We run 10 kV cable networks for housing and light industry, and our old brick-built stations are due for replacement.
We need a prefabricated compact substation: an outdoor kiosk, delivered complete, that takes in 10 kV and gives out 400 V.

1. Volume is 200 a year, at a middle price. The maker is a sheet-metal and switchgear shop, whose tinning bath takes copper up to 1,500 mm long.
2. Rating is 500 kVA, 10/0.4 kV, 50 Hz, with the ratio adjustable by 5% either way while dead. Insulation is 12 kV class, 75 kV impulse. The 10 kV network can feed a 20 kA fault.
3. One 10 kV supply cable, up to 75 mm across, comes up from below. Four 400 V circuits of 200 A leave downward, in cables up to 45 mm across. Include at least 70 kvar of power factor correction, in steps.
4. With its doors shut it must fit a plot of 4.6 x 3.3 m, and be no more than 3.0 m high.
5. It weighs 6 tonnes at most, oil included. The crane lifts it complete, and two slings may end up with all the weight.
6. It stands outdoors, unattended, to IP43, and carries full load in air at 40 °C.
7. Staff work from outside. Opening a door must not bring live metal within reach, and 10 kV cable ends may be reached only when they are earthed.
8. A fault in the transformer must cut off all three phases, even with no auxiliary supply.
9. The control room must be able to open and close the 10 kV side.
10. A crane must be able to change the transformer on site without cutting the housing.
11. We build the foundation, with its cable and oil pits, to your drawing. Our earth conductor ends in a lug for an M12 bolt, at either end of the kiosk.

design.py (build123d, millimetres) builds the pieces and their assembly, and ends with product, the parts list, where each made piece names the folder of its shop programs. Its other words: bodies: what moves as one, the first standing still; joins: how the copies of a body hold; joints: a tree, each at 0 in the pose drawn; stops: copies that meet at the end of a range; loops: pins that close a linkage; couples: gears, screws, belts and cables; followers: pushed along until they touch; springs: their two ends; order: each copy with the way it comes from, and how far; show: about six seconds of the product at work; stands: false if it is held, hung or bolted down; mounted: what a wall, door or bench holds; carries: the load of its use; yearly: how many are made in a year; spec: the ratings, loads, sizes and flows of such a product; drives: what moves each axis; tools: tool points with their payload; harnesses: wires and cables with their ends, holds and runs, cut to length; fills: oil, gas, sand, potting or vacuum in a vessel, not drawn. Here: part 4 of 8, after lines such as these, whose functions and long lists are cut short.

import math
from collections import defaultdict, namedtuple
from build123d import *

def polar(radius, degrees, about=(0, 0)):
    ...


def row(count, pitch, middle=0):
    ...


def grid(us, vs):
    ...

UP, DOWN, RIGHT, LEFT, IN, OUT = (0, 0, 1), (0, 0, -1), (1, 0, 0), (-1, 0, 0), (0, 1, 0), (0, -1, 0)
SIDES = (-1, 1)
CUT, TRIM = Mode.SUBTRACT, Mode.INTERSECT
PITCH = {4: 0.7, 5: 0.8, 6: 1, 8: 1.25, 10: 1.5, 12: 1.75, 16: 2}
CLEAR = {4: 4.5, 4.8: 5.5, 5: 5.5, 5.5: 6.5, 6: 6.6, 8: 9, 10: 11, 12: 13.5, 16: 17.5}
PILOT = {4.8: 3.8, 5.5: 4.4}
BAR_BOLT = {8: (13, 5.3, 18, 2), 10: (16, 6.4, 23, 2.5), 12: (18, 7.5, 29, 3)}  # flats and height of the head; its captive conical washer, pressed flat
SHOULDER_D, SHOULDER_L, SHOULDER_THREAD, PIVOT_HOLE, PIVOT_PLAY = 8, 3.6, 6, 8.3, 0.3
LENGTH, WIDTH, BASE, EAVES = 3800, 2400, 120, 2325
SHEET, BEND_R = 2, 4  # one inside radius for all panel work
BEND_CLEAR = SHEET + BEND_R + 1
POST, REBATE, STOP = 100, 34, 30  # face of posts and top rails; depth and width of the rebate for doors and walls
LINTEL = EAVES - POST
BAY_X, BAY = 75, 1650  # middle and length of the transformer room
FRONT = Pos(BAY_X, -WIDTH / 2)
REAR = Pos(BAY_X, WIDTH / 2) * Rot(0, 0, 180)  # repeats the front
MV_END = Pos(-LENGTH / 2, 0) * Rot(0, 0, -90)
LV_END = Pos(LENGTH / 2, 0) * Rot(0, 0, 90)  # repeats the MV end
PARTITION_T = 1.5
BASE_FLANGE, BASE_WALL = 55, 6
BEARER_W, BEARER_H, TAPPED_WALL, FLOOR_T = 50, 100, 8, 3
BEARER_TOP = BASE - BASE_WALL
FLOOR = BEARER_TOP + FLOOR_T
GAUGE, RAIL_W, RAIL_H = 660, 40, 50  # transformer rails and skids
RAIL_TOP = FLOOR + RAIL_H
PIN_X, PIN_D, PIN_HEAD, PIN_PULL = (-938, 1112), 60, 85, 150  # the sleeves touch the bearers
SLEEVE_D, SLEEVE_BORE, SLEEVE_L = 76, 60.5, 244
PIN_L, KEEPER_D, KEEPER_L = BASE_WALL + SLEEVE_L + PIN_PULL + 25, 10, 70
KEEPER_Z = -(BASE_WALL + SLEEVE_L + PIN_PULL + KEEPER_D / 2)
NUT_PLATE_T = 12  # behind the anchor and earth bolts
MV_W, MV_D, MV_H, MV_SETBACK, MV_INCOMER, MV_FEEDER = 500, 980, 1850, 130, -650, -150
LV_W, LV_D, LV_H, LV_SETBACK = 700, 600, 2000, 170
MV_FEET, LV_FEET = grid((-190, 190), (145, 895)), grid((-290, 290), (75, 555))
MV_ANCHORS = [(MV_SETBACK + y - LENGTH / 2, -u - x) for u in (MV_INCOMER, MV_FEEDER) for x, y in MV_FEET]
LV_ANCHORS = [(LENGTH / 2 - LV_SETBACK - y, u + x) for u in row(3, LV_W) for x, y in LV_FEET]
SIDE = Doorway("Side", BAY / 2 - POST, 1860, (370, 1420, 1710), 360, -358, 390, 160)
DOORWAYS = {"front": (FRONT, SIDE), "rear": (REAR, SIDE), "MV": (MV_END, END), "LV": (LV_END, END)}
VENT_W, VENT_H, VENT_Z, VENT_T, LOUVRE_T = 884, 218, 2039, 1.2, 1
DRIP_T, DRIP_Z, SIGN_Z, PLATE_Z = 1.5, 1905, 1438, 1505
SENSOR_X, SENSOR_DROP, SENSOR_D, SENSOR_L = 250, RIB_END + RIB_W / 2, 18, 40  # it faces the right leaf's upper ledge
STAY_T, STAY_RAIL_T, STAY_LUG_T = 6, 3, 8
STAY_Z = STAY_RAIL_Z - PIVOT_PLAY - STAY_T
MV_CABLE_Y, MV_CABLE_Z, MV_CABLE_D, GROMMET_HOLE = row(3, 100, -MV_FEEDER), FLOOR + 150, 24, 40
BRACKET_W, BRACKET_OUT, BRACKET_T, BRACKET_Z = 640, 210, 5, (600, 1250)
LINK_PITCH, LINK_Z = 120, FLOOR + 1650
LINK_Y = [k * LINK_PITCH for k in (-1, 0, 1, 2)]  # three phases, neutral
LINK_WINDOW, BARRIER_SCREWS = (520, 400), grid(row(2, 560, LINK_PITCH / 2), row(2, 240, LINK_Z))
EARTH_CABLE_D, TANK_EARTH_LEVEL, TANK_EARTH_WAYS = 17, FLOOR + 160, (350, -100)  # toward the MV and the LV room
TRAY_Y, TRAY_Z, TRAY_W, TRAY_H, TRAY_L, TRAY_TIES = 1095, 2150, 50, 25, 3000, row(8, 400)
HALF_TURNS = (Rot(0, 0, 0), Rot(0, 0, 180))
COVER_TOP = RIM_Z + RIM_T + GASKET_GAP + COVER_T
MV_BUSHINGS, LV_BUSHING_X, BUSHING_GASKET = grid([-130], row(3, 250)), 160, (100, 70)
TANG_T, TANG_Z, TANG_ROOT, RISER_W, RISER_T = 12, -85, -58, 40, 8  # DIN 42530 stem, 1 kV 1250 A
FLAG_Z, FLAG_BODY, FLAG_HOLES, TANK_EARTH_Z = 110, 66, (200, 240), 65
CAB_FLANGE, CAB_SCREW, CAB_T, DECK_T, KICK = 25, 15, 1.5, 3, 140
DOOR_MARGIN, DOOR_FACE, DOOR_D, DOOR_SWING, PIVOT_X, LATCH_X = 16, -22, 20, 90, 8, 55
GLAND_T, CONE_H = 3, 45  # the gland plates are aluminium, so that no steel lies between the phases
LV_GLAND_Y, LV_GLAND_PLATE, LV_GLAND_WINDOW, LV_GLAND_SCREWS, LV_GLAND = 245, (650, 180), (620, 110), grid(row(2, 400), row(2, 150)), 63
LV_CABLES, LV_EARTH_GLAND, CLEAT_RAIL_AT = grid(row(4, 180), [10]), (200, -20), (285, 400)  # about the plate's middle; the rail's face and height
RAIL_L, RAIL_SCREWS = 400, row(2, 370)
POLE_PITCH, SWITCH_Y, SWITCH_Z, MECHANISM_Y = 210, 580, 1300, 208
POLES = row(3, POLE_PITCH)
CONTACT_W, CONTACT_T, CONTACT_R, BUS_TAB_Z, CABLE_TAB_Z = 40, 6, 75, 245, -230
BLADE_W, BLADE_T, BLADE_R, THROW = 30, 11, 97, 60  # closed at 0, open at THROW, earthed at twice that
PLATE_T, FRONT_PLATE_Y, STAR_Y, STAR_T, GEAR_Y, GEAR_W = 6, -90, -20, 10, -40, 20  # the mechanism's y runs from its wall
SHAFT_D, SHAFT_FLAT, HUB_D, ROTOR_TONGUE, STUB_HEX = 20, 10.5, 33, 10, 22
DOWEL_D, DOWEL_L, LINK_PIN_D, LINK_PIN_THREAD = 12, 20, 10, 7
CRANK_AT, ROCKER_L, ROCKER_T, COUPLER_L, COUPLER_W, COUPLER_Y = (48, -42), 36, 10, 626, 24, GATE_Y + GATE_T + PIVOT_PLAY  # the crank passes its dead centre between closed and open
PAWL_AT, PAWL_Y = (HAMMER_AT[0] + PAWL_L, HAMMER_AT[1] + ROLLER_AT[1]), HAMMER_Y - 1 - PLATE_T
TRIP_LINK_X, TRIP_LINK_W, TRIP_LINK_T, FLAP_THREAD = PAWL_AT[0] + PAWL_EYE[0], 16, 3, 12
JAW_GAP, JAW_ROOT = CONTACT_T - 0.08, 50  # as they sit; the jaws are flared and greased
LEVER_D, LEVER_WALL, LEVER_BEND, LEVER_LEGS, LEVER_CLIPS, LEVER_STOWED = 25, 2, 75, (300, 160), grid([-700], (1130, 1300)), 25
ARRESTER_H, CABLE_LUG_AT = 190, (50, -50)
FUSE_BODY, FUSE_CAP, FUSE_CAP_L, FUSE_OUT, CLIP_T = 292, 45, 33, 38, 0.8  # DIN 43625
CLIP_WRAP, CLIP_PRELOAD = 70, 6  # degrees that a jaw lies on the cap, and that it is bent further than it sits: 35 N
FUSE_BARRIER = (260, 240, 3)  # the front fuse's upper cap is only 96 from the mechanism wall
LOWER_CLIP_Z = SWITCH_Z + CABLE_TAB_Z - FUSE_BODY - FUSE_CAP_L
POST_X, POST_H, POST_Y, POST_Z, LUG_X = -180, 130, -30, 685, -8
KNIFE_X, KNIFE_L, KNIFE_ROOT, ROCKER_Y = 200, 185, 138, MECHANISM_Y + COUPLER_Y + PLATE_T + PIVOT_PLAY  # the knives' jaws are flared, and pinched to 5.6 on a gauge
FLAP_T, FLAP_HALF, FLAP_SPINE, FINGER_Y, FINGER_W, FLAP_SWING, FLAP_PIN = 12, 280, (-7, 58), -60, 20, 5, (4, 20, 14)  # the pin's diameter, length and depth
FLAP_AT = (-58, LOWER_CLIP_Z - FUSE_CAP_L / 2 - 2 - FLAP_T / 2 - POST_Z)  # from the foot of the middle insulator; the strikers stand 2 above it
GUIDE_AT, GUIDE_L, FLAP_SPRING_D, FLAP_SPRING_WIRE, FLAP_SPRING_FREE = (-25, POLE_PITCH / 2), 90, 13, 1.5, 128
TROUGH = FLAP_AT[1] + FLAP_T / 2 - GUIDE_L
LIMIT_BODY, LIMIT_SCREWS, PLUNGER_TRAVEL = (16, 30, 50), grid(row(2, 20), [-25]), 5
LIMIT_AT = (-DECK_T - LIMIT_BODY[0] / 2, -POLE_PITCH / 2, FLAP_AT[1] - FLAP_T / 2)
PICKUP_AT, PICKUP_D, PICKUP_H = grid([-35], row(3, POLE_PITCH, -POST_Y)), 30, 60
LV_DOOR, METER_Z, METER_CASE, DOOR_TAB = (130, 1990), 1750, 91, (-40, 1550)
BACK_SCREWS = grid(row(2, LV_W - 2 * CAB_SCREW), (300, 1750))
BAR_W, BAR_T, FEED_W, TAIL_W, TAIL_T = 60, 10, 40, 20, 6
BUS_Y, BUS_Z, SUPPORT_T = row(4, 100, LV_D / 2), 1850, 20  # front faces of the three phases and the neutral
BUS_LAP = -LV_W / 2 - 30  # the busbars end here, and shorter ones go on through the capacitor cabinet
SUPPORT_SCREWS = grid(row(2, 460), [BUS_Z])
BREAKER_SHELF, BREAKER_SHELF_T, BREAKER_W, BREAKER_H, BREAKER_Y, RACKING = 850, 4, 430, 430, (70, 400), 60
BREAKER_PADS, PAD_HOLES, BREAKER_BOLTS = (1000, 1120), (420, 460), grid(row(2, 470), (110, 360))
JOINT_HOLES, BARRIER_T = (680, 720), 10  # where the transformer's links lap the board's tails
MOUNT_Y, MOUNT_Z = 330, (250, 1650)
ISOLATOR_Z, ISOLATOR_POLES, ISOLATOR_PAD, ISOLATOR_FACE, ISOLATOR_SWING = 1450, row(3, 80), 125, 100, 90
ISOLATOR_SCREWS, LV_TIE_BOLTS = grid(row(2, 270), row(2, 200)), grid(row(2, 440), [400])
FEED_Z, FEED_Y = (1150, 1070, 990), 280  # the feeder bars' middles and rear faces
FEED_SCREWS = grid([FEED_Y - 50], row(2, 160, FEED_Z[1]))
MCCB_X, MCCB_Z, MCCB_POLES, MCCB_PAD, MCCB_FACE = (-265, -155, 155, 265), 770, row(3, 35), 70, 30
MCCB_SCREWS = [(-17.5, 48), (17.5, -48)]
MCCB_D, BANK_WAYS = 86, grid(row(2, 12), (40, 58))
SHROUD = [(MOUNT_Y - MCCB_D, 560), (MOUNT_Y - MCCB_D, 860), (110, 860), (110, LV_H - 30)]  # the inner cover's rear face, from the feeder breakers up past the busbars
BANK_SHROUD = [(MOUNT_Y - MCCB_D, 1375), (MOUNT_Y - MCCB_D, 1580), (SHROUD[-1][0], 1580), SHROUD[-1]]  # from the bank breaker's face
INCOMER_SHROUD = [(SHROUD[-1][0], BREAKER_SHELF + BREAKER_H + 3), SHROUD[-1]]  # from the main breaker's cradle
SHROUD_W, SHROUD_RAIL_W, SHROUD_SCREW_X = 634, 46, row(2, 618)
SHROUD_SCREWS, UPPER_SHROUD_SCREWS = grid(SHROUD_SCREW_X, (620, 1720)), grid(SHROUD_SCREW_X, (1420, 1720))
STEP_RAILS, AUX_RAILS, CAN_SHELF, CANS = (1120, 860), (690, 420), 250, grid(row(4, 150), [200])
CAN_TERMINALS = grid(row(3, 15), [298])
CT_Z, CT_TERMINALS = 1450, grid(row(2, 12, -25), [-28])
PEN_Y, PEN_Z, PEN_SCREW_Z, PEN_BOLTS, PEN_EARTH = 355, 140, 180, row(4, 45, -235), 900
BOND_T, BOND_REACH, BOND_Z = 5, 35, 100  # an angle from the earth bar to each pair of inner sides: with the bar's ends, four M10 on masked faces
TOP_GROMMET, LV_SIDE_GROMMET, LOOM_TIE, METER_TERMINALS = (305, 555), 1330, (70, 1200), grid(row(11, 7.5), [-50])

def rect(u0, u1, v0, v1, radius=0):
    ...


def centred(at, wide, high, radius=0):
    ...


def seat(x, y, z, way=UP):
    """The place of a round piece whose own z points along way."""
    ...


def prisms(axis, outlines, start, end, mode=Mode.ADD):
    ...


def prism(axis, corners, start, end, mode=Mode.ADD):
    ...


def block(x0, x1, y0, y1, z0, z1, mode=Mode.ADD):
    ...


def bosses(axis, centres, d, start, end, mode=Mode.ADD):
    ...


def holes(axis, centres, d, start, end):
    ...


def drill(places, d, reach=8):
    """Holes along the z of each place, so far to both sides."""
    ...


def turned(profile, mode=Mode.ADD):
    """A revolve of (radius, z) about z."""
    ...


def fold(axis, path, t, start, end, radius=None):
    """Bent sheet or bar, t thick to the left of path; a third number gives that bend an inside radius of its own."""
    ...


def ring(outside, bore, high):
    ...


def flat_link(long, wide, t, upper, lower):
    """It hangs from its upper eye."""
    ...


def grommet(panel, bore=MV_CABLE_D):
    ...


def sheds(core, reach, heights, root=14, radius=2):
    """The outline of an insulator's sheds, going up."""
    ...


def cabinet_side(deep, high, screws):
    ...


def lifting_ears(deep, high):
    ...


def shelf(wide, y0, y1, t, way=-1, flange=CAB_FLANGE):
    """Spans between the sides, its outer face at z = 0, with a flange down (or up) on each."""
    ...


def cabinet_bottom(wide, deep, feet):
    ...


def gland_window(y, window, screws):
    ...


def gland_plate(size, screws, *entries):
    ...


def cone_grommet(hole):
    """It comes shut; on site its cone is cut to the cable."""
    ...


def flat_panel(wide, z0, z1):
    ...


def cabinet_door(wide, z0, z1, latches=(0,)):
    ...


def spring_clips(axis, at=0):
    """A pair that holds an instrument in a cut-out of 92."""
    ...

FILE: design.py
def make_lever_clip():
    with BuildPart() as piece:
        prism("Y", [(-15, 0), (15, 0), (15, 33, 3), (-15, 33, 3)], -8, 8)
        holes("Y", [(0, LEVER_STOWED)], LEVER_D, -8, 8)
        block(-11.9, 11.9, -8, 8, LEVER_STOWED, 33, CUT)
        turned([(0, 0), (CLEAR[4.8] / 2, 0), (CLEAR[4.8] / 2, 4), (5, 4), (5, LEVER_STOWED), (0, LEVER_STOWED)], CUT)
    return piece.part


# Cable chambers


def make_insulator_bearer():
    with BuildPart() as piece:
        fold("Y", [(0, -40), (0, 45), (SHEET - MV_W / 2 - POST_X, 45)], DECK_T, -POLE_PITCH - 60, POLE_PITCH + 60)
        holes("X", grid(POLES, [0]), CLEAR[10], -DECK_T, 0)
        holes("Z", PICKUP_AT, 6, 45 - DECK_T, 45)
    return piece.part


def make_voltage_pickup():
    with BuildPart() as piece:
        turned([(0, -8), (3, -8), (3, 0), (PICKUP_D / 2, 0), (PICKUP_D / 2, PICKUP_H - 4), (PICKUP_D / 2 - 4, PICKUP_H), (0, PICKUP_H)])
    return piece.part


def make_cleat_bracket():
    """The supply cables are cleated to it on site."""
    reach, half = MV_W / 2 - SHEET - 45, POLE_PITCH + 60
    with BuildPart() as piece:
        fold("Y", [(reach, -50), (reach, 0), (0, 0), (0, -CAB_FLANGE)], DECK_T, -half, half)
        holes("X", grid([y + u for y in POLES for u in row(2, 60)] + row(2, 110), [-30]), CLEAR[10], reach - DECK_T, reach)
    return piece.part


def make_fuse_bearer():
    """A trough for the insulators; its ears carry the trip flap, and its upper edge stops it."""
    (x, z), wall, ear, relief = FLAP_AT, SHEET - MV_W / 2 - POST_X, FLAP_HALF + PIVOT_PLAY + DECK_T, BEND_R + DECK_T + 4
    edge = z - FLAP_T / 2 / math.cos(math.radians(FLAP_SWING)) + x * math.tan(math.radians(FLAP_SWING))
    with BuildPart() as piece:
        fold("Z", [(wall, -ear), (0, -ear), (0, ear), (wall, ear)], DECK_T, -20, z + 10)
        block(-30, 0, -ear, ear, edge, z + 10, CUT)
        fold("Y", [(wall, TROUGH - DECK_T), (0, TROUGH - DECK_T), (0, 0)], DECK_T, relief - ear, ear - relief)
        holes("X", grid(POLES, [0]), CLEAR[10], -DECK_T, 0)
        holes("X", [(LIMIT_AT[1] + u, LIMIT_AT[2] + v) for u, v in LIMIT_SCREWS], CLEAR[4], -DECK_T, 0)
        holes("Y", [FLAP_AT], FLAP_PIN[0] + PIVOT_PLAY, -ear, ear)
        holes("Z", [GUIDE_AT], 6, TROUGH - DECK_T, TROUGH)
    return piece.part


def make_trip_flap():
    """A comb that turns about y; its fingers pass between the insulators and end under the strikers, and its arm takes the trip link."""
    (back, front), fuse, pad = FLAP_SPINE, -POST_X - FLAP_AT[0], 12
    near, far, end = FINGER_Y - FINGER_W / 2, FINGER_Y + FINGER_W / 2, pad - CONTACT_T / 2 - FUSE_OUT - POST_Y
    finger = [(front, near), (fuse + pad, near), (fuse + pad, end), (fuse - pad, end), (fuse - pad, far), (front, far)]
    comb = [(x, y + pole, 6) for pole in POLES for x, y in finger][1:]
    eye, reach = TRIP_LINK_X + fuse, MECHANISM_Y + PAWL_Y - SWITCH_Y - POST_Y
    arm = [(front + pad, -FLAP_HALF, 6), (eye - pad, reach, 3), (eye + pad, reach, 3), (eye + pad, -FLAP_HALF, 6)]
    with BuildPart() as piece:
        prism("Z", [(back, -FLAP_HALF, 2), *arm, *comb, (front, FLAP_HALF, 6), (back, FLAP_HALF, 2)], -FLAP_T / 2, FLAP_T / 2)
        holes("Z", [(GUIDE_AT[0] - FLAP_AT[0], GUIDE_AT[1])], SHOULDER_D + 1.5, -FLAP_T, FLAP_T)
        holes("Y", [(eye, 0)], 6, reach, reach + FLAP_THREAD + 4)
        drill([seat(0, s * FLAP_HALF, 0, IN) for s in SIDES], FLAP_PIN[0] + 0.1, FLAP_PIN[2])
    return piece.part


def make_flap_pin():
    with BuildPart() as piece:
        bosses("Z", [(0, 0)], FLAP_PIN[0], 0, FLAP_PIN[1])
    return piece.part


def make_flap_spring():
    return ring(FLAP_SPRING_D, FLAP_SPRING_D - 2 * FLAP_SPRING_WIRE, GUIDE_L - FLAP_T)


def make_limit_switch():
    """Its origin lies at the tip of the plunger."""
    thick, wide, high = LIMIT_BODY
    with BuildPart() as piece:
        prism("Z", centred((0, 0), thick, wide), -16 - high, -16)
        bosses("Z", [(0, 0)], 12, -16, -8)
        holes("Z", [(0, 0)], 6.1, -20, -8)
        holes("Z", [(0, 0)], 9.1, -22 - PLUNGER_TRAVEL, -20)
        holes("X", LIMIT_SCREWS, 4, -thick, thick)
    return piece.part


def make_limit_plunger():
    with BuildPart() as piece:
        turned([(0, -22), (4.5, -22), (4.5, -20), (3, -20), (3, -1.5), (1, 0), (0, 0)])
    return piece.part


def shed_post(core, reach, high, count):
    with BuildPart() as piece:
        turned([(0, 0), (core, 0), *sheds(core, reach, row(count, 25, high / 2 - 7), radius=0), (core, high), (0, high)])
        drill([Pos(0, 0, 0), Pos(0, 0, high)], 10, 22)
    return piece.part


def make_post_insulator():
    return shed_post(26, 42, POST_H, 4)


def make_surge_arrester():
    return shed_post(25, 45, ARRESTER_H, 6)


def make_fuse_terminal():
    x, half = POST_X + POST_H, CONTACT_T / 2
    with BuildPart() as piece:
        fold("Z", [(45, half), (x, half), (x, POST_Y - 18)], CONTACT_T, -20, 20)
        prism("Y", rect(-CONTACT_W / 2, CONTACT_W / 2, 0, LOWER_CLIP_Z - POST_Z + 16, 8), -half, half)
        holes("Y", [(LUG_X, 0), (0, LOWER_CLIP_Z - POST_Z)], CLEAR[12], -half, half)
        holes("X", [(POST_Y, 0)], CLEAR[10], x, x + CONTACT_T)
    return piece.part


def make_cable_terminal():
    """From the incomer's switch down to the arrester and to the lug of the supply cable."""
    x, front, back, half, top, (lug, foot) = POST_X + ARRESTER_H, CONTACT_T / 2, 1.5 * CONTACT_T, CONTACT_W / 2, SWITCH_Z + CABLE_TAB_Z - POST_Z, CABLE_LUG_AT
    with BuildPart() as piece:
        fold("Z", [(lug, back), (x, back), (x, POST_Y - 18)], CONTACT_T, -half, half)
        prism("Y", [(u + s * half, z, 8) for s in SIDES for u, z in ((lug, foot - half), (lug, 150), (0, 280), (0, top + half))[::s]], front, back)
        holes("Y", [CABLE_LUG_AT, (0, top)], CLEAR[12], front, back)
        holes("X", [(POST_Y, 0)], CLEAR[10], x, x + CONTACT_T)
    return piece.part


def make_fuse_clip():
    grip = FUSE_CAP / 2 - 0.2  # on the cap of a DIN 43625 fuse
    cheek = (grip / math.cos(math.radians(CLIP_WRAP / 2)), -FUSE_OUT, grip)
    neck, mouth = (polar(18.5, s * (90 + CLIP_WRAP / 2), cheek) for s in (1, -1))
    jaw = [(neck[0], -CLIP_T), neck, cheek, mouth, polar(10, 300, mouth)]
    with BuildPart() as piece:
        fold("Z", [(-x, *rest) for x, *rest in jaw[::-1]] + jaw, CLIP_T, -14, 14, 2)
        holes("Y", [(0, 0)], 13, -CLIP_T, 0)
    return piece.part


def make_fuse_barrier():
    wide, high, thick = FUSE_BARRIER
    with BuildPart() as piece:
        prism("Y", centred((0, 0), wide, high), 0, thick)
    return piece.part


def make_mv_fuse():
    with BuildPart() as piece:
        bosses("Z", [(0, 0)], FUSE_CAP, -FUSE_BODY / 2 - FUSE_CAP_L, FUSE_BODY / 2 + FUSE_CAP_L)
        bosses("Z", [(0, 0)], 53, -FUSE_BODY / 2, FUSE_BODY / 2)
    return piece.part


def make_earthing_shaft():
    with BuildPart() as piece:
        bosses("Y", [(0, 0)], SHAFT_D, ROCKER_Y + 1, SWITCH_Y + POLE_PITCH + 15)
    return piece.part


def make_earthing_rocker():
    with BuildPart() as piece:
        prism("Y", [(-18, -20, 15), (ROCKER_L + 10, -9, 9), (ROCKER_L + 10, 9, 9), (-18, 20, 15)], 0, ROCKER_T)
        holes("Y", [(0, 0)], SHAFT_D + 0.1, 0, ROCKER_T)
        holes("Y", [(ROCKER_L, 0)], 8, 0, ROCKER_T)
    return piece.part


def make_earthing_coupler():
    return flat_link(COUPLER_L, COUPLER_W, PLATE_T, DOWEL_D + 0.2, LINK_PIN_D + 0.2)


def make_earthing_knife():
    with BuildPart() as piece:
        prism("Y", rect(-17, 17, -20, KNIFE_L, 12), -BLADE_T / 2, BLADE_T / 2)
        block(-17, 17, -JAW_GAP / 2, JAW_GAP / 2, KNIFE_ROOT, KNIFE_L, CUT)
        holes("Y", [(0, 0)], SHAFT_D + 0.1, -BLADE_T, BLADE_T)
    return piece.part


def make_earthing_bearing():
    with BuildPart() as piece:
        prism("Y", [(-35, -40, 10), (MV_W / 2 - SHEET - KNIFE_X, -40), (MV_W / 2 - SHEET - KNIFE_X, 40), (-35, 40, 10)], -PLATE_T / 2, PLATE_T / 2)
        holes("Y", [(0, 0)], 20.25, -PLATE_T, PLATE_T)
    return piece.part


def make_earthing_stop():
    """It takes the shaft's end play."""
    with BuildPart() as piece:
        bosses("Y", [(0, 0)], 2 * SHAFT_D, -PLATE_T / 2, PLATE_T / 2)
        holes("Y", [(0, 0)], SHAFT_D + 0.1, -PLATE_T, PLATE_T)
    return piece.part


# LV board


def lv_side():
    cabinet_side(LV_D, LV_H, BACK_SCREWS)
    holes("X", SUPPORT_SCREWS + [(s * (y - LV_D / 2), z) for s in SIDES for y, z in FEED_SCREWS], PILOT[5.5], 0, SHEET)
    holes("X", [(s * y, LOOM_TIE[1]) for s in SIDES for y in row(2, 20, LV_D / 2 - LOOM_TIE[0])], 7, 0, SHEET)


def make_lv_outer_side():
    with BuildPart() as piece:
        lv_side()
        lifting_ears(LV_D, LV_H)
        holes("X", grid(row(2, 2 * PEN_Y - LV_D), [PEN_SCREW_Z]), CLEAR[10], 0, SHEET)
    return piece.part


def make_lv_inner_side():
    with BuildPart() as piece:
        lv_side()
        prisms("X", [centred((0, BUS_Z), 380, 100, 10), rect(-100, 100, PEN_Z, PEN_Z + 80, 20)], 0, SHEET, CUT)  # busbars, earth bar
        holes("X", [(0, LV_SIDE_GROMMET)], GROMMET_HOLE, 0, SHEET)
        holes("X", LV_TIE_BOLTS, CLEAR[8], 0, SHEET)
        holes("X", grid(row(2, 2 * PEN_Y - LV_D), [BOND_Z]), CLEAR[10], 0, SHEET)
    return piece.part


def make_lv_bottom():
    with BuildPart() as piece:
        cabinet_bottom(LV_W, LV_D, LV_FEET)
    return piece.part


def make_lv_feeder_bottom():
    with BuildPart() as piece:
        cabinet_bottom(LV_W, LV_D, LV_FEET)
        gland_window(LV_GLAND_Y, LV_GLAND_WINDOW, LV_GLAND_SCREWS)
    return piece.part


def make_lv_gland_plate():
    return gland_plate(LV_GLAND_PLATE, LV_GLAND_SCREWS, (LV_CABLES, LV_GLAND), ([LV_EARTH_GLAND], GROMMET_HOLE))


def make_lv_cable_grommet():
    return cone_grommet(LV_GLAND)


def make_gland_grommet():
    return grommet(GLAND_T, EARTH_CABLE_D)


def make_cleat_rail():
    """The outgoing cables are cleated to it on site."""
    with BuildPart() as piece:
        fold("X", [(30, 25), (0, 25), (0, -25), (30, -25)], DECK_T, SHEET - LV_W / 2, LV_W / 2 - SHEET)
        holes("Y", [(x + u, 0) for x, y in LV_CABLES for u in row(2, 70)], CLEAR[8], 0, DECK_T)
    return piece.part


def lv_top():
    shelf(LV_W, BEND_CLEAR, LV_D - BEND_CLEAR, CAB_T)
    prisms("Z", [centred(at, 200, 4) for at in grid(row(2, 260), row(8, 60, LV_D / 2))], -CAB_T, 0, CUT)


def make_lv_top():
    with BuildPart() as piece:
        lv_top()
    return piece.part


def make_lv_incomer_top():
    with BuildPart() as piece:
        lv_top()
        holes("Z", [TOP_GROMMET], GROMMET_HOLE, -CAB_T, 0)
    return piece.part


def make_lv_back():
    with BuildPart() as piece:
        flat_panel(LV_W, 5, LV_H)
    return piece.part


def make_lv_incomer_back():
    with BuildPart() as piece:
        flat_panel(LV_W, 5, LV_H)
        holes("Y", BACK_SCREWS, CLEAR[4.8], 0, CAB_T)
        prism("Y", centred((LINK_PITCH / 2, LINK_Z - FLOOR - BAR_T), 470, 60, 10), 0, CAB_T, CUT)
        holes("Y", [(TANK_EARTH_WAYS[1], TANK_EARTH_LEVEL - FLOOR)], GROMMET_HOLE, 0, CAB_T)
    return piece.part


def lv_door():
    cabinet_door(LV_W, *LV_DOOR)
    prism("Y", centred((0, METER_Z), 92, 92), 0, CAB_T, CUT)  # IEC 61554
    prisms("Y", [centred(at, 150, 5) for at in grid(row(3, 180), row(4, 20, 250))], 0, CAB_T, CUT)


def make_lv_cabinet_door():
    with BuildPart() as piece:
        lv_door()
    return piece.part


def make_lv_incomer_door():
    with BuildPart() as piece:
        lv_door()
        prism("Y", centred((0, BREAKER_SHELF + BREAKER_H / 2), 312, 290, 5), 0, CAB_T, CUT)
    return piece.part


def make_panel_meter():
    with BuildPart() as piece:
        prism("Z", centred((0, 0), 96, 96), 0, 12)
        prism("Z", centred((0, 8), 76, 60), 11.5, 12, CUT)
        prism("Z", centred((0, 0), METER_CASE, METER_CASE), -60, 0)
        for axis in "XY":
            for at in row(2, 64):
                spring_clips(axis, at)
        prisms("Y", [centred(at, 4, 4) for at in METER_TERMINALS], -METER_CASE / 2, 8 - METER_CASE / 2, CUT)
    return piece.part


def make_voltmeter():
    return make_panel_meter()


def make_step_controller():
    return make_panel_meter()


def make_earth_tab():
    with BuildPart() as piece:
        fold("Z", [(-22, 5), (-10, 5), (-6, 0), (6, 0)], 0.8, -3.15, 3.15, 0.8)
    return piece.part


def mounting_plate(top=MOUNT_Z[1]):
    x = LV_W / 2 - SHEET
    fold("Z", [(-x, CAB_FLANGE), (-x, 0), (x, 0), (x, CAB_FLANGE)], SHEET, MOUNT_Z[0], top)


def make_feeder_plate():
    with BuildPart() as piece:
        mounting_plate()
        holes("Y", [(x, ISOLATOR_Z + z) for x, z in ISOLATOR_SCREWS], PILOT[5.5], 0, SHEET)
        holes("Y", [(u + x, MCCB_Z + z) for u in MCCB_X for x, z in MCCB_SCREWS], PILOT[4.8], 0, SHEET)
    return piece.part


def make_capacitor_plate():
    with BuildPart() as piece:
        mounting_plate()
        holes("Y", [(x, ISOLATOR_Z + z) for x, z in MCCB_SCREWS] + grid(RAIL_SCREWS, STEP_RAILS), PILOT[4.8], 0, SHEET)
    return piece.part


def make_incomer_plate():
    with BuildPart() as piece:
        mounting_plate(BREAKER_SHELF - 50)
        holes("Y", grid(RAIL_SCREWS, AUX_RAILS), PILOT[4.8], 0, SHEET)
    return piece.part


def make_breaker_shelf():
    with BuildPart() as piece:
        shelf(LV_W, BREAKER_Y[0] - 10, BREAKER_Y[1], BREAKER_SHELF_T)
        holes("Z", BREAKER_BOLTS, CLEAR[10], -BREAKER_SHELF_T, 0)
    return piece.part


def make_capacitor_shelf():
    with BuildPart() as piece:
        shelf(LV_W, 120, 280, DECK_T)
        holes("Z", CANS, CLEAR[12], -DECK_T, 0)
    return piece.part


def make_breaker_cradle():
    (front, back), half = BREAKER_Y, BREAKER_W / 2
    with BuildPart() as piece:
        block(-half, half, front, back, 0, BREAKER_H)
        block(-half - 40, half + 40, front, back, 0, 15)
        block(10 - half, half - 10, front, back - 40, 40, BREAKER_H - 10, CUT)
        block(-20, 20, front + 20, front + 40 + RACKING, 20, 40, CUT)  # racking slot
        prisms("Y", [rect(x - BAR_W / 2, x + BAR_W / 2, z - BREAKER_SHELF - 15, z - BREAKER_SHELF) for x, z in grid(LINK_Y[:3], BREAKER_PADS)], back, PAD_HOLES[1] + 20)
        holes("Z", grid(LINK_Y[:3], PAD_HOLES), 12, 0, BREAKER_H)
        holes("Z", BREAKER_BOLTS, 10, 0, 15)
    return piece.part


def make_main_breaker():
    (front, back), half, middle = BREAKER_Y, BREAKER_W / 2 - 10.2, BREAKER_H / 2
    with BuildPart() as piece:
        block(-half, half, front, back - 40, 40, BREAKER_H - 10.2)
        block(-19.8, 19.8, front + 20 + RACKING, front + 40 + RACKING, 21, 40)
        prism("Y", centred((0, middle), 280, 280, 8), DOOR_FACE, front)
        bosses("Y", [(10, middle + 20), (55, middle + 20)], 26, DOOR_FACE - 3, 0)  # on and off
        prisms("Y", [centred((-80, middle), 80, 220), centred((110, middle), 20, 200)], DOOR_FACE, DOOR_FACE + 3, CUT)  # trip unit, charging lever
    return piece.part


def make_lv_busbar():
    with BuildPart() as piece:
        block(BUS_LAP - 20, 1.5 * LV_W - SHEET - SUPPORT_T / 2, 0, BAR_T, -BAR_W / 2, BAR_W / 2)
        holes("Y", grid([BUS_LAP, *LINK_Y, *[LV_W + x for x in ISOLATOR_POLES]], [0]), CLEAR[12], 0, BAR_T)
    return piece.part


def make_capacitor_busbar():
    with BuildPart() as piece:
        fold("Z", [(SHEET + SUPPORT_T / 2 - 1.5 * LV_W, 0), (BUS_LAP - 100, 0), (BUS_LAP - 40, BAR_T), (BUS_LAP + 20, BAR_T)], BAR_T, -BAR_W / 2, BAR_W / 2)
        holes("Y", [(BUS_LAP, 0)], CLEAR[12], 0, 2 * BAR_T)
        holes("Y", grid([x - LV_W for x in MCCB_POLES], [0]), CLEAR[8], 0, BAR_T)
    return piece.part


def make_busbar_support():
    with BuildPart() as piece:
        prism("X", centred((0, BUS_Z), 500, 130, 5), -SUPPORT_T / 2, SUPPORT_T / 2)
        prisms("X", [centred((y + (BAR_T - LV_D) / 2, BUS_Z), BAR_T + 0.4, BAR_W + 6, 3.5) for y in BUS_Y], -SUPPORT_T, SUPPORT_T, CUT)
        holes("X", SUPPORT_SCREWS, CLEAR[5.5], -SUPPORT_T, SUPPORT_T)
    return piece.part


def bent_bar(path, wide, t, d, heights=(), depths=()):
    """Flat copper along a path in y and z, with holes in its upright legs at heights, and in its first, level leg at depths."""
    with BuildPart() as piece:
        fold("X", path, t, -wide / 2, wide / 2)
        if heights:
            holes("Y", grid([0], heights), CLEAR[d], 0, LENGTH)
        if depths:
            holes("Z", grid([0], depths), CLEAR[d], path[0][1] - t, path[0][1] + t)
    return piece.part


def riser(phase):
    y, z = BUS_Y[phase] + 2 * BAR_T, BREAKER_PADS[1]
    return bent_bar([(BREAKER_Y[1], z), (520, z), (520, 1380), (y, 1380), (y, BUS_Z + BAR_W / 2)], BAR_W, BAR_T, 12, [BUS_Z], PAD_HOLES)


def make_riser_a():
    return riser(0)


def make_riser_b():
    return riser(1)


def make_riser_c():
    return riser(2)


def make_phase_tail():
    z = LINK_Z - FLOOR - 1.5 * BAR_T
    with BuildPart() as piece:
        fold("X", [(BREAKER_Y[1], BREAKER_PADS[0]), (570, BREAKER_PADS[0]), (570, z), (JOINT_HOLES[1] + 20, z)], BAR_T, -BAR_W / 2, BAR_W / 2)
        holes("Z", grid([0], PAD_HOLES + JOINT_HOLES), CLEAR[12], 0, LV_H)
    return piece.part


def make_neutral_tail():
    y, z = BUS_Y[3] + 2 * BAR_T, LINK_Z - FLOOR - BAR_T / 2
    return bent_bar([(JOINT_HOLES[1] + 20, z), (y, z), (y, BUS_Z + BAR_W / 2)], BAR_W, BAR_T, 12, [BUS_Z], JOINT_HOLES)


def flag_joint():
    """Depth of the bushing flags' far faces, and the heights of their holes, in the board's frame."""
    return LENGTH / 2 - LV_SETBACK - BAY_X - LV_BUSHING_X + TANG_T / 2, [RAIL_TOP + COVER_TOP + z - FLOOR for z in FLAG_HOLES]


def make_transformer_link():
    """Loose foils between its solid ends; the bow takes up what the transformer stands off its place, and its hum."""
    (y, heights), z = flag_joint(), LINK_Z - FLOOR - BAR_T / 2
    return bent_bar([(JOINT_HOLES[0] - 20, z), (y - 300, z, 100), (y - 150, z + 70, 100), (y, z + 70, 50), (y, heights[0] - 20)], BAR_W, BAR_T, 12, heights, JOINT_HOLES)


def make_link_barrier():
    """The upper of two halves."""
    wide, high = LINK_WINDOW
    with BuildPart() as piece:
        prism("X", rect(-wide / 2 - 35, wide / 2 + 35, 0.25, high / 2 + 20, 5), -BARRIER_T, 0)
        prisms("X", [centred((y, 0), BAR_W + 8, BAR_T + 4, 3.5) for y in row(len(LINK_Y), LINK_PITCH)], -BARRIER_T, 0, CUT)
        holes("X", [(y - LINK_PITCH / 2, z - LINK_Z) for y, z in BARRIER_SCREWS], CLEAR[4.8], -BARRIER_T, 0)
    return piece.part


def make_current_transformer():
    with BuildPart() as piece:
        prism("Z", rect(-47.5, 47.5, -40, 55, 8), 0, 30)
        prism("Z", rect(-30.25, 30.25, -5.5, 5), 0, 30, CUT)
        holes("Y", [(0, 15)], 5, -40, 0)  # its screw bears on the bar
        prisms("Z", [centred(at, 5, 5) for at in CT_TERMINALS], 0, 10, CUT)
    return piece.part


def dropper(phase, face, pad, wide, t, d):
    """From a device's upper terminal to the back of its busbar."""
    y = BUS_Y[phase] + BAR_T + t
    return bent_bar([(MOUNT_Y - face, pad - wide / 2), (MOUNT_Y - face, 1670), (y, 1780), (y, BUS_Z + wide / 2)], wide, t, d, [pad, BUS_Z])


def feeder_dropper(phase):
    return dropper(phase, ISOLATOR_FACE, ISOLATOR_Z + ISOLATOR_PAD, FEED_W, BAR_T, 12)


def capacitor_dropper(phase):
    return dropper(phase, MCCB_FACE, ISOLATOR_Z + MCCB_PAD, TAIL_W, TAIL_T, 8)


def isolator_link(phase):
    z, pad, bar, face = FEED_Z[phase], ISOLATOR_Z - ISOLATOR_PAD, FEED_Y - BAR_T, MOUNT_Y - ISOLATOR_FACE
    with BuildPart() as piece:
        fold("X", [(bar, z - 20), (bar, z + 35), (face, z + 85), (face, pad + 20)], BAR_T, -FEED_W / 2, FEED_W / 2)
        holes("Y", grid([0], (z, pad)), CLEAR[12], 0, MOUNT_Y)
    return piece.part


def breaker_link(phase):
    z, pad, bar, face = FEED_Z[phase], MCCB_Z + MCCB_PAD, FEED_Y - BAR_T, MOUNT_Y - MCCB_FACE
    bridge = [(bar - 22, FEED_Z[2] - 45), (bar - 22, z - 55)] if phase < 2 else []
    return bent_bar([(face, pad - 10), (face, pad + 45), *bridge, (bar, z - 28), (bar, z + 15)], TAIL_W, TAIL_T, 8, [pad])


def make_feeder_dropper_a():
    return feeder_dropper(0)


def make_feeder_dropper_b():
    return feeder_dropper(1)


def make_feeder_dropper_c():
    return feeder_dropper(2)


def make_capacitor_dropper_a():
    return capacitor_dropper(0)


def make_capacitor_dropper_b():
    return capacitor_dropper(1)


def make_capacitor_dropper_c():
    return capacitor_dropper(2)


def make_isolator_link_a():
    return isolator_link(0)


def make_isolator_link_b():
    return isolator_link(1)


def make_isolator_link_c():
    return isolator_link(2)


def make_breaker_link_a():
    return breaker_link(0)


def make_breaker_link_b():
    return breaker_link(1)


def make_breaker_link_c():
    return breaker_link(2)


def make_feeder_bar():
    half = LV_W / 2 - SHEET - SUPPORT_T / 2
    with BuildPart() as piece:
        block(-half, half, -BAR_T, 0, -FEED_W / 2, FEED_W / 2)
        holes("Y", grid(ISOLATOR_POLES, [0]), CLEAR[12], -BAR_T, 0)
    return piece.part


def make_feeder_support():
    with BuildPart() as piece:
        prism("X", centred((FEED_Y - 20, FEED_Z[1]), 90, 250, 5), -SUPPORT_T / 2, SUPPORT_T / 2)
        prisms("X", [centred((FEED_Y - BAR_T / 2, z), BAR_T + 0.4, FEED_W + 6, 3.5) for z in FEED_Z], -SUPPORT_T, SUPPORT_T, CUT)
        holes("X", FEED_SCREWS, CLEAR[5.5], -SUPPORT_T, SUPPORT_T)
    return piece.part


def shroud(path, screws, windows=()):
    with BuildPart() as piece:
        fold("X", path, CAB_T, -SHROUD_W / 2, SHROUD_W / 2)
        if windows:
            prisms("Y", windows, 0, MOUNT_Y, CUT)
        holes("Y", screws, CLEAR[4.8], 0, MOUNT_Y)
    return piece.part


def make_inner_cover():
    """Only the breakers' toggles and the switch's handle come through it. The handle passes its slot only when it lies level, at off."""
    return shroud(SHROUD, SHROUD_SCREWS, [*[centred((x, MCCB_Z), 30, 56, 2) for x in MCCB_X], centred((0, ISOLATOR_Z), 180, 56, 2)])


def make_capacitor_cover():
    return shroud(BANK_SHROUD, UPPER_SHROUD_SCREWS, [centred((0, ISOLATOR_Z), 30, 56, 2)])


def make_incomer_cover():
    return shroud(INCOMER_SHROUD, UPPER_SHROUD_SCREWS)


def make_cover_bracket():
    with BuildPart() as piece:
        fold("Z", [(0, CAB_FLANGE), (0, 0), (SHROUD_RAIL_W, 0)], SHEET, -15, 15)
        holes("Y", [(LV_W / 2 - SHEET + SHROUD_SCREW_X[0], 0)], PILOT[4.8], 0, SHEET)
    return piece.part


def make_cover_rail():
    """The same on both sides: one notch passes the meter's loom on the left, the others a breaker, and the busbar support on the right."""
    half, (low, knee, step, top) = SHROUD_RAIL_W / 2, SHROUD
    middle = LV_W / 2 - SHEET - half
    with BuildPart() as piece:
        fold("X", [top, (step[0], step[1] + 8), (knee[0], knee[1] + 8), low], SHEET, -half, half)
        notches = [centred((-half, LV_SIDE_GROMMET), 40, 30, 5), rect(1, half, BUS_Z - 70, LV_H), *[centred((s * half, MCCB_Z), 34, 165, 2) for s in SIDES]]
        prisms("Y", notches, 0, MOUNT_Y, CUT)
        holes("Y", [(x - math.copysign(middle, x), z) for x, z in SHROUD_SCREWS], PILOT[4.8], 0, MOUNT_Y)
    return piece.part


def make_earth_bar():
    half = 1.5 * LV_W - SHEET
    with BuildPart() as piece:
        fold("Y", [(-half, PEN_SCREW_Z + 20), (-half, PEN_Z), (half, PEN_Z), (half, PEN_SCREW_Z + 20)], BAR_T, -FEED_W / 2, FEED_W / 2)
        holes("X", [(0, PEN_SCREW_Z)], CLEAR[10], -half, half)
        holes("Z", grid([LINK_Y[3], *row(2, LV_W + 2 * (SHEET + BOND_REACH))], [0]), CLEAR[10], PEN_Z, PEN_Z + BAR_T)
        holes("Z", grid([*PEN_BOLTS, TANK_EARTH_WAYS[1], PEN_EARTH, *[LV_W + x for x in MCCB_X]], [0]), 10, PEN_Z, PEN_Z + BAR_T)  # four for the outgoing cables
    return piece.part


def make_earth_angle():
    with BuildPart() as piece:
        fold("Y", [(BOND_REACH + 15, PEN_Z), (0, PEN_Z), (0, BOND_Z - 15)], BOND_T, -FEED_W / 2, FEED_W / 2)
        holes("X", [(0, BOND_Z)], CLEAR[10], 0, BOND_T)
        holes("Z", [(BOND_REACH, 0)], CLEAR[10], PEN_Z - BOND_T, PEN_Z)
    return piece.part


def make_neutral_link():
    with BuildPart() as piece:
        fold("X", [(PEN_Y - FEED_W / 2, PEN_Z + BAR_T), (BUS_Y[3], PEN_Z + BAR_T), (BUS_Y[3], BUS_Z + FEED_W / 2)], BAR_T, -FEED_W / 2, FEED_W / 2)
        holes("Y", [(0, BUS_Z)], CLEAR[12], 0, LV_D)
        holes("Z", [(0, PEN_Y)], CLEAR[10], PEN_Z, PEN_Z + 2 * BAR_T)
    return piece.part


def make_isolator_base():
    front = SHROUD[-1][0] - MOUNT_Y
    with BuildPart() as piece:
        block(-145, 145, -6, 0, -150, 150)
        block(-120, 120, -30, 0, -150, 150)
        block(-120, 120, -160, 0, -100, 100)
        block(-45, 45, front, 0, -100, 100)  # spring mechanism
        prisms("Y", [centred(at, 44, 50) for at in grid(ISOLATOR_POLES, row(2, 2 * ISOLATOR_PAD))], -ISOLATOR_FACE, 0)
        holes("Y", grid(ISOLATOR_POLES, row(2, 2 * ISOLATOR_PAD)), 12, -ISOLATOR_FACE, 20 - ISOLATOR_FACE)
        holes("Y", ISOLATOR_SCREWS, CLEAR[5.5], -6, 0)
        holes("Y", [(0, 0)], 16.1, front, front + 40)
        holes("Y", [(0, 0)], 22.1, front + 35.9, front + 40.1)
        block(-3, 20, front, front + 5, -3, 20, CUT)  # quarter-turn stops
    return piece.part

def make_isolator_handle():
    with BuildPart() as piece:
        bosses("Y", [(0, 0)], 16, -5, 40)
        bosses("Y", [(0, 0)], 22, 36, 40)
        block(0, 18, 0.2, 4.8, -3, 3)
        bosses("Y", [(0, 0)], 50, -30, -4)
        prism("Y", centred((0, 0), 170, 28, 12), -58, -30)  # level at off, as it is shipped; upright at on
    return piece.part


def moulded_breaker(pads):
    prism("Z", centred((0, 0), 105, 161), 0, MCCB_D)
    prism("Z", centred((0, 0), 17, 16), MCCB_D, 108)
    prisms("Z", [centred(at, 24, 24) for at in pads], MCCB_FACE, MCCB_D, CUT)
    holes("Z", pads, 8, MCCB_FACE - 14, MCCB_FACE)
    holes("Z", MCCB_SCREWS, CLEAR[4.8], 0, MCCB_D)
    holes("Z", MCCB_SCREWS, 11, 20, MCCB_D)


def make_moulded_breaker():
    with BuildPart() as piece:
        moulded_breaker(grid(MCCB_POLES, row(2, 2 * MCCB_PAD)))
    return piece.part


def bank_terminals():
    return [(pole + x, -MCCB_PAD - 30, z) for pole in MCCB_POLES for x, z in BANK_WAYS]


def make_bank_breaker():
    with BuildPart() as piece:
        moulded_breaker(grid(MCCB_POLES, [MCCB_PAD]))
        block(-52.5, 52.5, -MCCB_PAD - 30, -MCCB_PAD, 0, 70)
        holes("Y", [(x, z) for x, y, z in bank_terminals()], 9, -MCCB_PAD - 30, -MCCB_PAD - 12)
    return piece.part


def make_capacitor():
    with BuildPart() as piece:
        turned([(0, -18), (6, -18), (6, 0), (58, 0, 3), (58, 280, 3), (0, 280)])
        prism("Z", centred((0, 0), 50, 40), 280, 315)
        holes("Y", CAN_TERMINALS, 8, -20, -5)
    return piece.part


# Layout: the place, body and joins of each copy, in the order of assembly

PLACES, BODIES = defaultdict(list), defaultdict(list, frame=[])
STUDS = defaultdict(list)  # the bolts and nuts that clamp a lug
JOINS, JOINTS, STOPS, LOOPS, COUPLES, FOLLOWERS, SPRINGS, DRIVES = [], [], [], [], [], [], [], []


class Bench:
    """A sub-assembly. Places and ways are given in its own frame."""

    def __init__(self, frame=Location(), body="frame", steps=None):
        self.frame, self.body, self.steps = frame, body, [] if steps is None else steps

    def at(self, place):
        """The same sub-assembly, worked on in another frame."""
        return Bench(self.frame * place, self.body, self.steps)

    def aside(self, place=Location(), body=None):
        """A group that is built apart."""
        return Bench(self.frame * place, body or self.body)

    def spot(self, *xyz):
        return [round(v, 3) for v in (self.frame * Pos(*xyz)).position]

    def way(self, xyz):
        return [round(v, 6) for v in (self.frame * Pos(*xyz)).position - self.frame.position]

    def spots(self, *points):
        return [self.spot(*xyz) for xyz in points]

    def hold(self, copy, at, along, by="glue"):
        """A turn of tape, or glue for a cable tie on a self-adhesive mount"""
        return {"by": by, "on": copy, "at": self.spot(*at), "along": self.way(along)}

    def tie(self, copy, at, along):
        return {"tie": copy, "at": self.spot(*at), "along": self.way(along)}

    def copy(self, piece, place=Location(), body=None, **joins):
        PLACES[piece].append(self.frame * place)
        name = f"{piece}-{len(PLACES[piece])}"
        BODIES[body or self.body].append(name)
        join([name], **joins)
        return name

    def step(self, names, way=UP, travel=100, then=()):
        """way and travel lead from the place outward; then: further moves."""
        how = {"path": [self.way(Vector(way) * travel), *map(self.way, then)]} if then else {"from": self.way(way), "travel": travel}
        self.steps.append({"put": list(names), **how})
        return list(names)

    def put(self, piece, *places, way=UP, travel=100, then=(), body=None, **joins):
        return self.step([self.copy(piece, place, body, **joins) for place in places or [Location()]], way, travel, then)

    def screw(self, piece, *places, travel=30, then=(), body=None):
        """Screws and nuts go on along their own axes."""
        names, batches = [self.copy(piece, place, body) for place in places], defaultdict(list)
        for name, place in zip(names, places):
            batches[tuple(round(v, 6) for v in place.z_axis.direction)].append(name)
        for way, batch in batches.items():
            self.step(batch, way, travel, then)
        return names

    def bolt(self, bolt, nut, grip, *places, then=()):
        names = self.screw(bolt, *places, travel=grip + 25, then=then)
        self.screw(nut, *[place * Pos(0, 0, -grip) * Rot(180, 0, 0) for place in places], travel=22, then=then)
        return names

    def take(self, name, group, way=UP, travel=100, then=()):
        self.steps.append({"group": name, "steps": group.steps})
        self.step(["@" + name], way, travel, then)

    def joint(self, name, kind, on, at, axis, span=None, **more):
        """The body that moves has the joint's name."""
        JOINTS.append({"name": name, "type": kind, "on": on, "moves": name, "at": self.spot(*at), "axis": self.way(axis), **({"range": list(span)} if span else {}), **more})


def join(names, **joins):
    JOINS.extend([name, other, how] for name in names for how, others in joins.items() for other in others)


def stop(joint, values, moving, fixed):
    STOPS.extend({"joint": joint, "at": value, "between": [moving, fixed]} for value in values)


def copies(piece, shape):
    return [place * shape for place in PLACES[piece]]


def thread(d, start, end, male=False, pitch=None):
    return {"male": male, "d": d, "pitch": pitch or PITCH[d], "from": list(start), "to": list(end)}


def sensor_thread(top):
    return thread(SENSOR_D, *[(SENSOR_X, y, top - SENSOR_DROP) for y in (REBATE, REBATE + SHEET)], pitch=1)


def made(material, finish, **more):
    return {"material": material, "finish": finish, **more}


def bought(name, material, finish, grams, **more):
    return {"bought": name, "material": material, "finish": finish, "grams": grams, **more}


def flange_bolt(d, length, locked=False):
    return bought(f"hex flange bolt M{d} x {length}, class 8.8, zinc plated, DIN 6921" + ", with locking patch" * locked, "steel, class 8.8", "zinc steel", round(0.006 * d * d * (length + 3 * d), 1), threads=[thread(d, (0, 0, -2 * PITCH[d]), (0, 0, -length), True)])


def bar_bolt(d, length):
    return bought(f"hex bolt M{d} x {length} with captive conical spring washer, class 8.8, zinc plated, DIN 6900-5", "steel, class 8.8", "zinc steel", round(0.006 * d * d * (length + 3.5 * d), 1), threads=[thread(d, (0, 0, -PITCH[d]), (0, 0, BAR_BOLT[d][3] - length), True)])


def shoulder_screw(long, threaded, grams):
    return bought(f"shoulder screw 8 x {long:g}, M6 x {threaded}, with locking patch", "stainless steel 304", "steel", grams, threads=[thread(6, (0, 0, 0), (0, 0, -threaded), True)])


def flange_nut(d):
    return bought(f"flange nut M{d}, class 8, zinc plated, DIN 6923", "steel, class 8", "zinc steel", round(0.014 * d**3, 1), threads=[thread(d, (0, 0, 0), (0, 0, d))])


STEEL, STRONG_STEEL, GALVANISED, STAINLESS, COPPER = "mild steel S235", "structural steel S355", "galvanised steel DX51D", "stainless steel 304", "copper ETP"
GREY, BLACK, ZINC, TILE = "#cfd1d2 paint", "black paint", "zinc steel", "#5e3c3c paint"


def lay_base(kiosk):
    """Gives the channel under each face."""
    front = kiosk.put("Long channel", Pos(0, -WIDTH / 2))
    bearers = {}
    for piece, xs in (("MV bearer", {x for x, y in MV_ANCHORS}), ("Rail bearer", row(2, GAUGE, BAY_X)), ("LV bearer", {x for x, y in LV_ANCHORS})):
        bearers[piece] = kiosk.put(piece, *[Pos(x - BEARER_W / 2, 0, BEARER_TOP - BEARER_H) for x in sorted(xs)], way=IN, weld=front)
    rear = kiosk.put("Long channel", Pos(0, WIDTH / 2, BASE) * Rot(180, 0, 0), way=IN, weld=sum(bearers.values(), []))
    ends = []
    for face, room in ((MV_END, "MV"), (LV_END, "LV")):
        group = kiosk.aside(face)
        ends.append(group.put("End channel", weld=front + rear))
        group.put("Nut plate", *[Pos(0, BASE_WALL + NUT_PLATE_T / 2) * turn for turn in HALF_TURNS], way=IN, weld=ends[-1])
        kiosk.at(face).take(f"{room} end channel", group, OUT)
    for s, side, web in ((-1, "front", front), (1, "rear", rear)):
        for x, room, beside, inward in zip(PIN_X, ("MV", "LV"), (bearers["MV bearer"][1:], bearers["LV bearer"][:1]), (1, -1)):
            name, mouth = f"{side} {room} lifting pin", kiosk.at(seat(x, s * WIDTH / 2, BASE / 2, (0, s, 0)))
            sleeve = kiosk.step([mouth.copy("Pin sleeve", Pos(0, 0, -BASE_WALL - SLEEVE_L), weld=web + beside)], (0, -s, 0))
            pin = mouth.put("Lifting pin", travel=PIN_L + 20, body=name)
            keeper = mouth.put("Keeper pin", seat(0, -KEEPER_L / 2, KEEPER_Z, IN), way=(0, -s, 0), body=name, press=pin)
            mouth.joint(name, "slide", "frame", (0, 0, 0), UP, (0, PIN_PULL), holds_by="hand")
            stop(name, [0], *pin, *web)
            stop(name, [PIN_PULL], *keeper, *sleeve)
    kiosk.put("MV floor", Pos(0, 0, BEARER_TOP), weld=bearers["MV bearer"])
    floor = kiosk.put("Bay floor", Pos(BAY_X, 0, BEARER_TOP), weld=bearers["Rail bearer"])
    kiosk.put("Floor mesh", Pos(BAY_X, 0, FLOOR), weld=floor)  # the oil pit is part of the foundation
    kiosk.put("LV floor", Pos(0, 0, BEARER_TOP), weld=bearers["LV bearer"])
    kiosk.put("Transformer rail", *[Pos(x, 0, RAIL_TOP) for x in row(2, GAUGE, BAY_X)], weld=floor)
    return front, rear, *ends


def lay_partitions(kiosk):
    kiosk.put("MV partition", Pos(BAY_X - BAY / 2, 0) * Rot(0, 0, 90), way=LEFT, weld=["MV floor-1"])
    kiosk.put("LV partition", Pos(BAY_X + BAY / 2, 0) * Rot(0, 0, -90), way=RIGHT, weld=["LV floor-1"])
    bracket = kiosk.put("Tray bracket", Pos(BAY_X, TRAY_Y, TRAY_Z), travel=300, weld=["MV partition-1", "LV partition-1"])
    kiosk.put("Cable tray", Pos(0, TRAY_Y, TRAY_Z), way=LEFT, travel=TRAY_L, weld=bracket)
    kiosk.put("Cable bracket", *[Pos(BAY_X - BAY / 2, 0, z) for z in BRACKET_Z], way=RIGHT, weld=["MV partition-1"])
    kiosk.put("Arc duct", Pos(BAY_X - BAY / 2 - PARTITION_T, -(MV_INCOMER + MV_FEEDER) / 2, FLOOR), way=LEFT, weld=["MV partition-1"])


def lay_frame(kiosk, front, rear, mv_end, lv_end):
    lay_partitions(kiosk)
    corners = {}
    for turn, web, s in zip(HALF_TURNS, (front, rear), SIDES):
        corners[s, s] = kiosk.put("Corner post", turn * Pos(-LENGTH / 2, -WIDTH / 2), weld=web)
        corners[-s, s] = kiosk.put("Mirrored corner post", turn * Pos(LENGTH / 2, -WIDTH / 2), weld=web)
    posts = [kiosk.at(face).put("Left door post", Pos(-SIDE.half, 0), weld=web) + kiosk.at(face).put("Right door post", Pos(SIDE.half, 0), weld=web) for face, web in ((FRONT, front), (REAR, rear))]
    for face, pair, s, name in zip((FRONT, REAR), posts, SIDES, ("front", "rear")):
        side, group = kiosk.at(face), kiosk.aside(face)
        rail = side.put("Long top rail", Pos(s * BAY_X, 0, LINTEL), travel=200, weld=pair + corners[-1, s] + corners[1, s])
        header = group.put("Header", weld=pair + rail)
        louvre = group.put("Header louvre", Pos(0, SHEET, VENT_Z), way=IN, weld=header)
        group.put("Insect mesh", Pos(0, SHEET + VENT_T, VENT_Z), way=IN, weld=louvre)
        group.put("Fan bracket", Pos(0, 0, VENT_Z), way=IN, weld=header)
        group.put("Drip strip", Pos(0, 0, DRIP_Z), way=OUT, weld=header)
        side.take(f"{name} header", group, OUT)
    for face, s in ((MV_END, -1), (LV_END, 1)):
        kiosk.at(face).put("End top rail", Pos(0, 0, LINTEL), travel=200, weld=corners[s, -1] + corners[s, 1])
        posts.append(corners[s, -s] + corners[s, s])
    for (face, doorway), web, pair in zip(DOORWAYS.values(), (front, rear, mv_end, lv_end), posts):
        kiosk.at(face).put(f"{doorway.name} sill", Pos(0, 0, BASE), weld=web)
        for s, post in zip(SIDES, pair):
            kiosk.at(face).put("Stay lug", Pos(s * doorway.half, 0, STAY_Z - PIVOT_PLAY - STAY_LUG_T / 2) * Rot(0, 90 - 90 * s, 0), way=IN, travel=50, then=[(-2 * s * POST, 0, 0)], weld=[post])
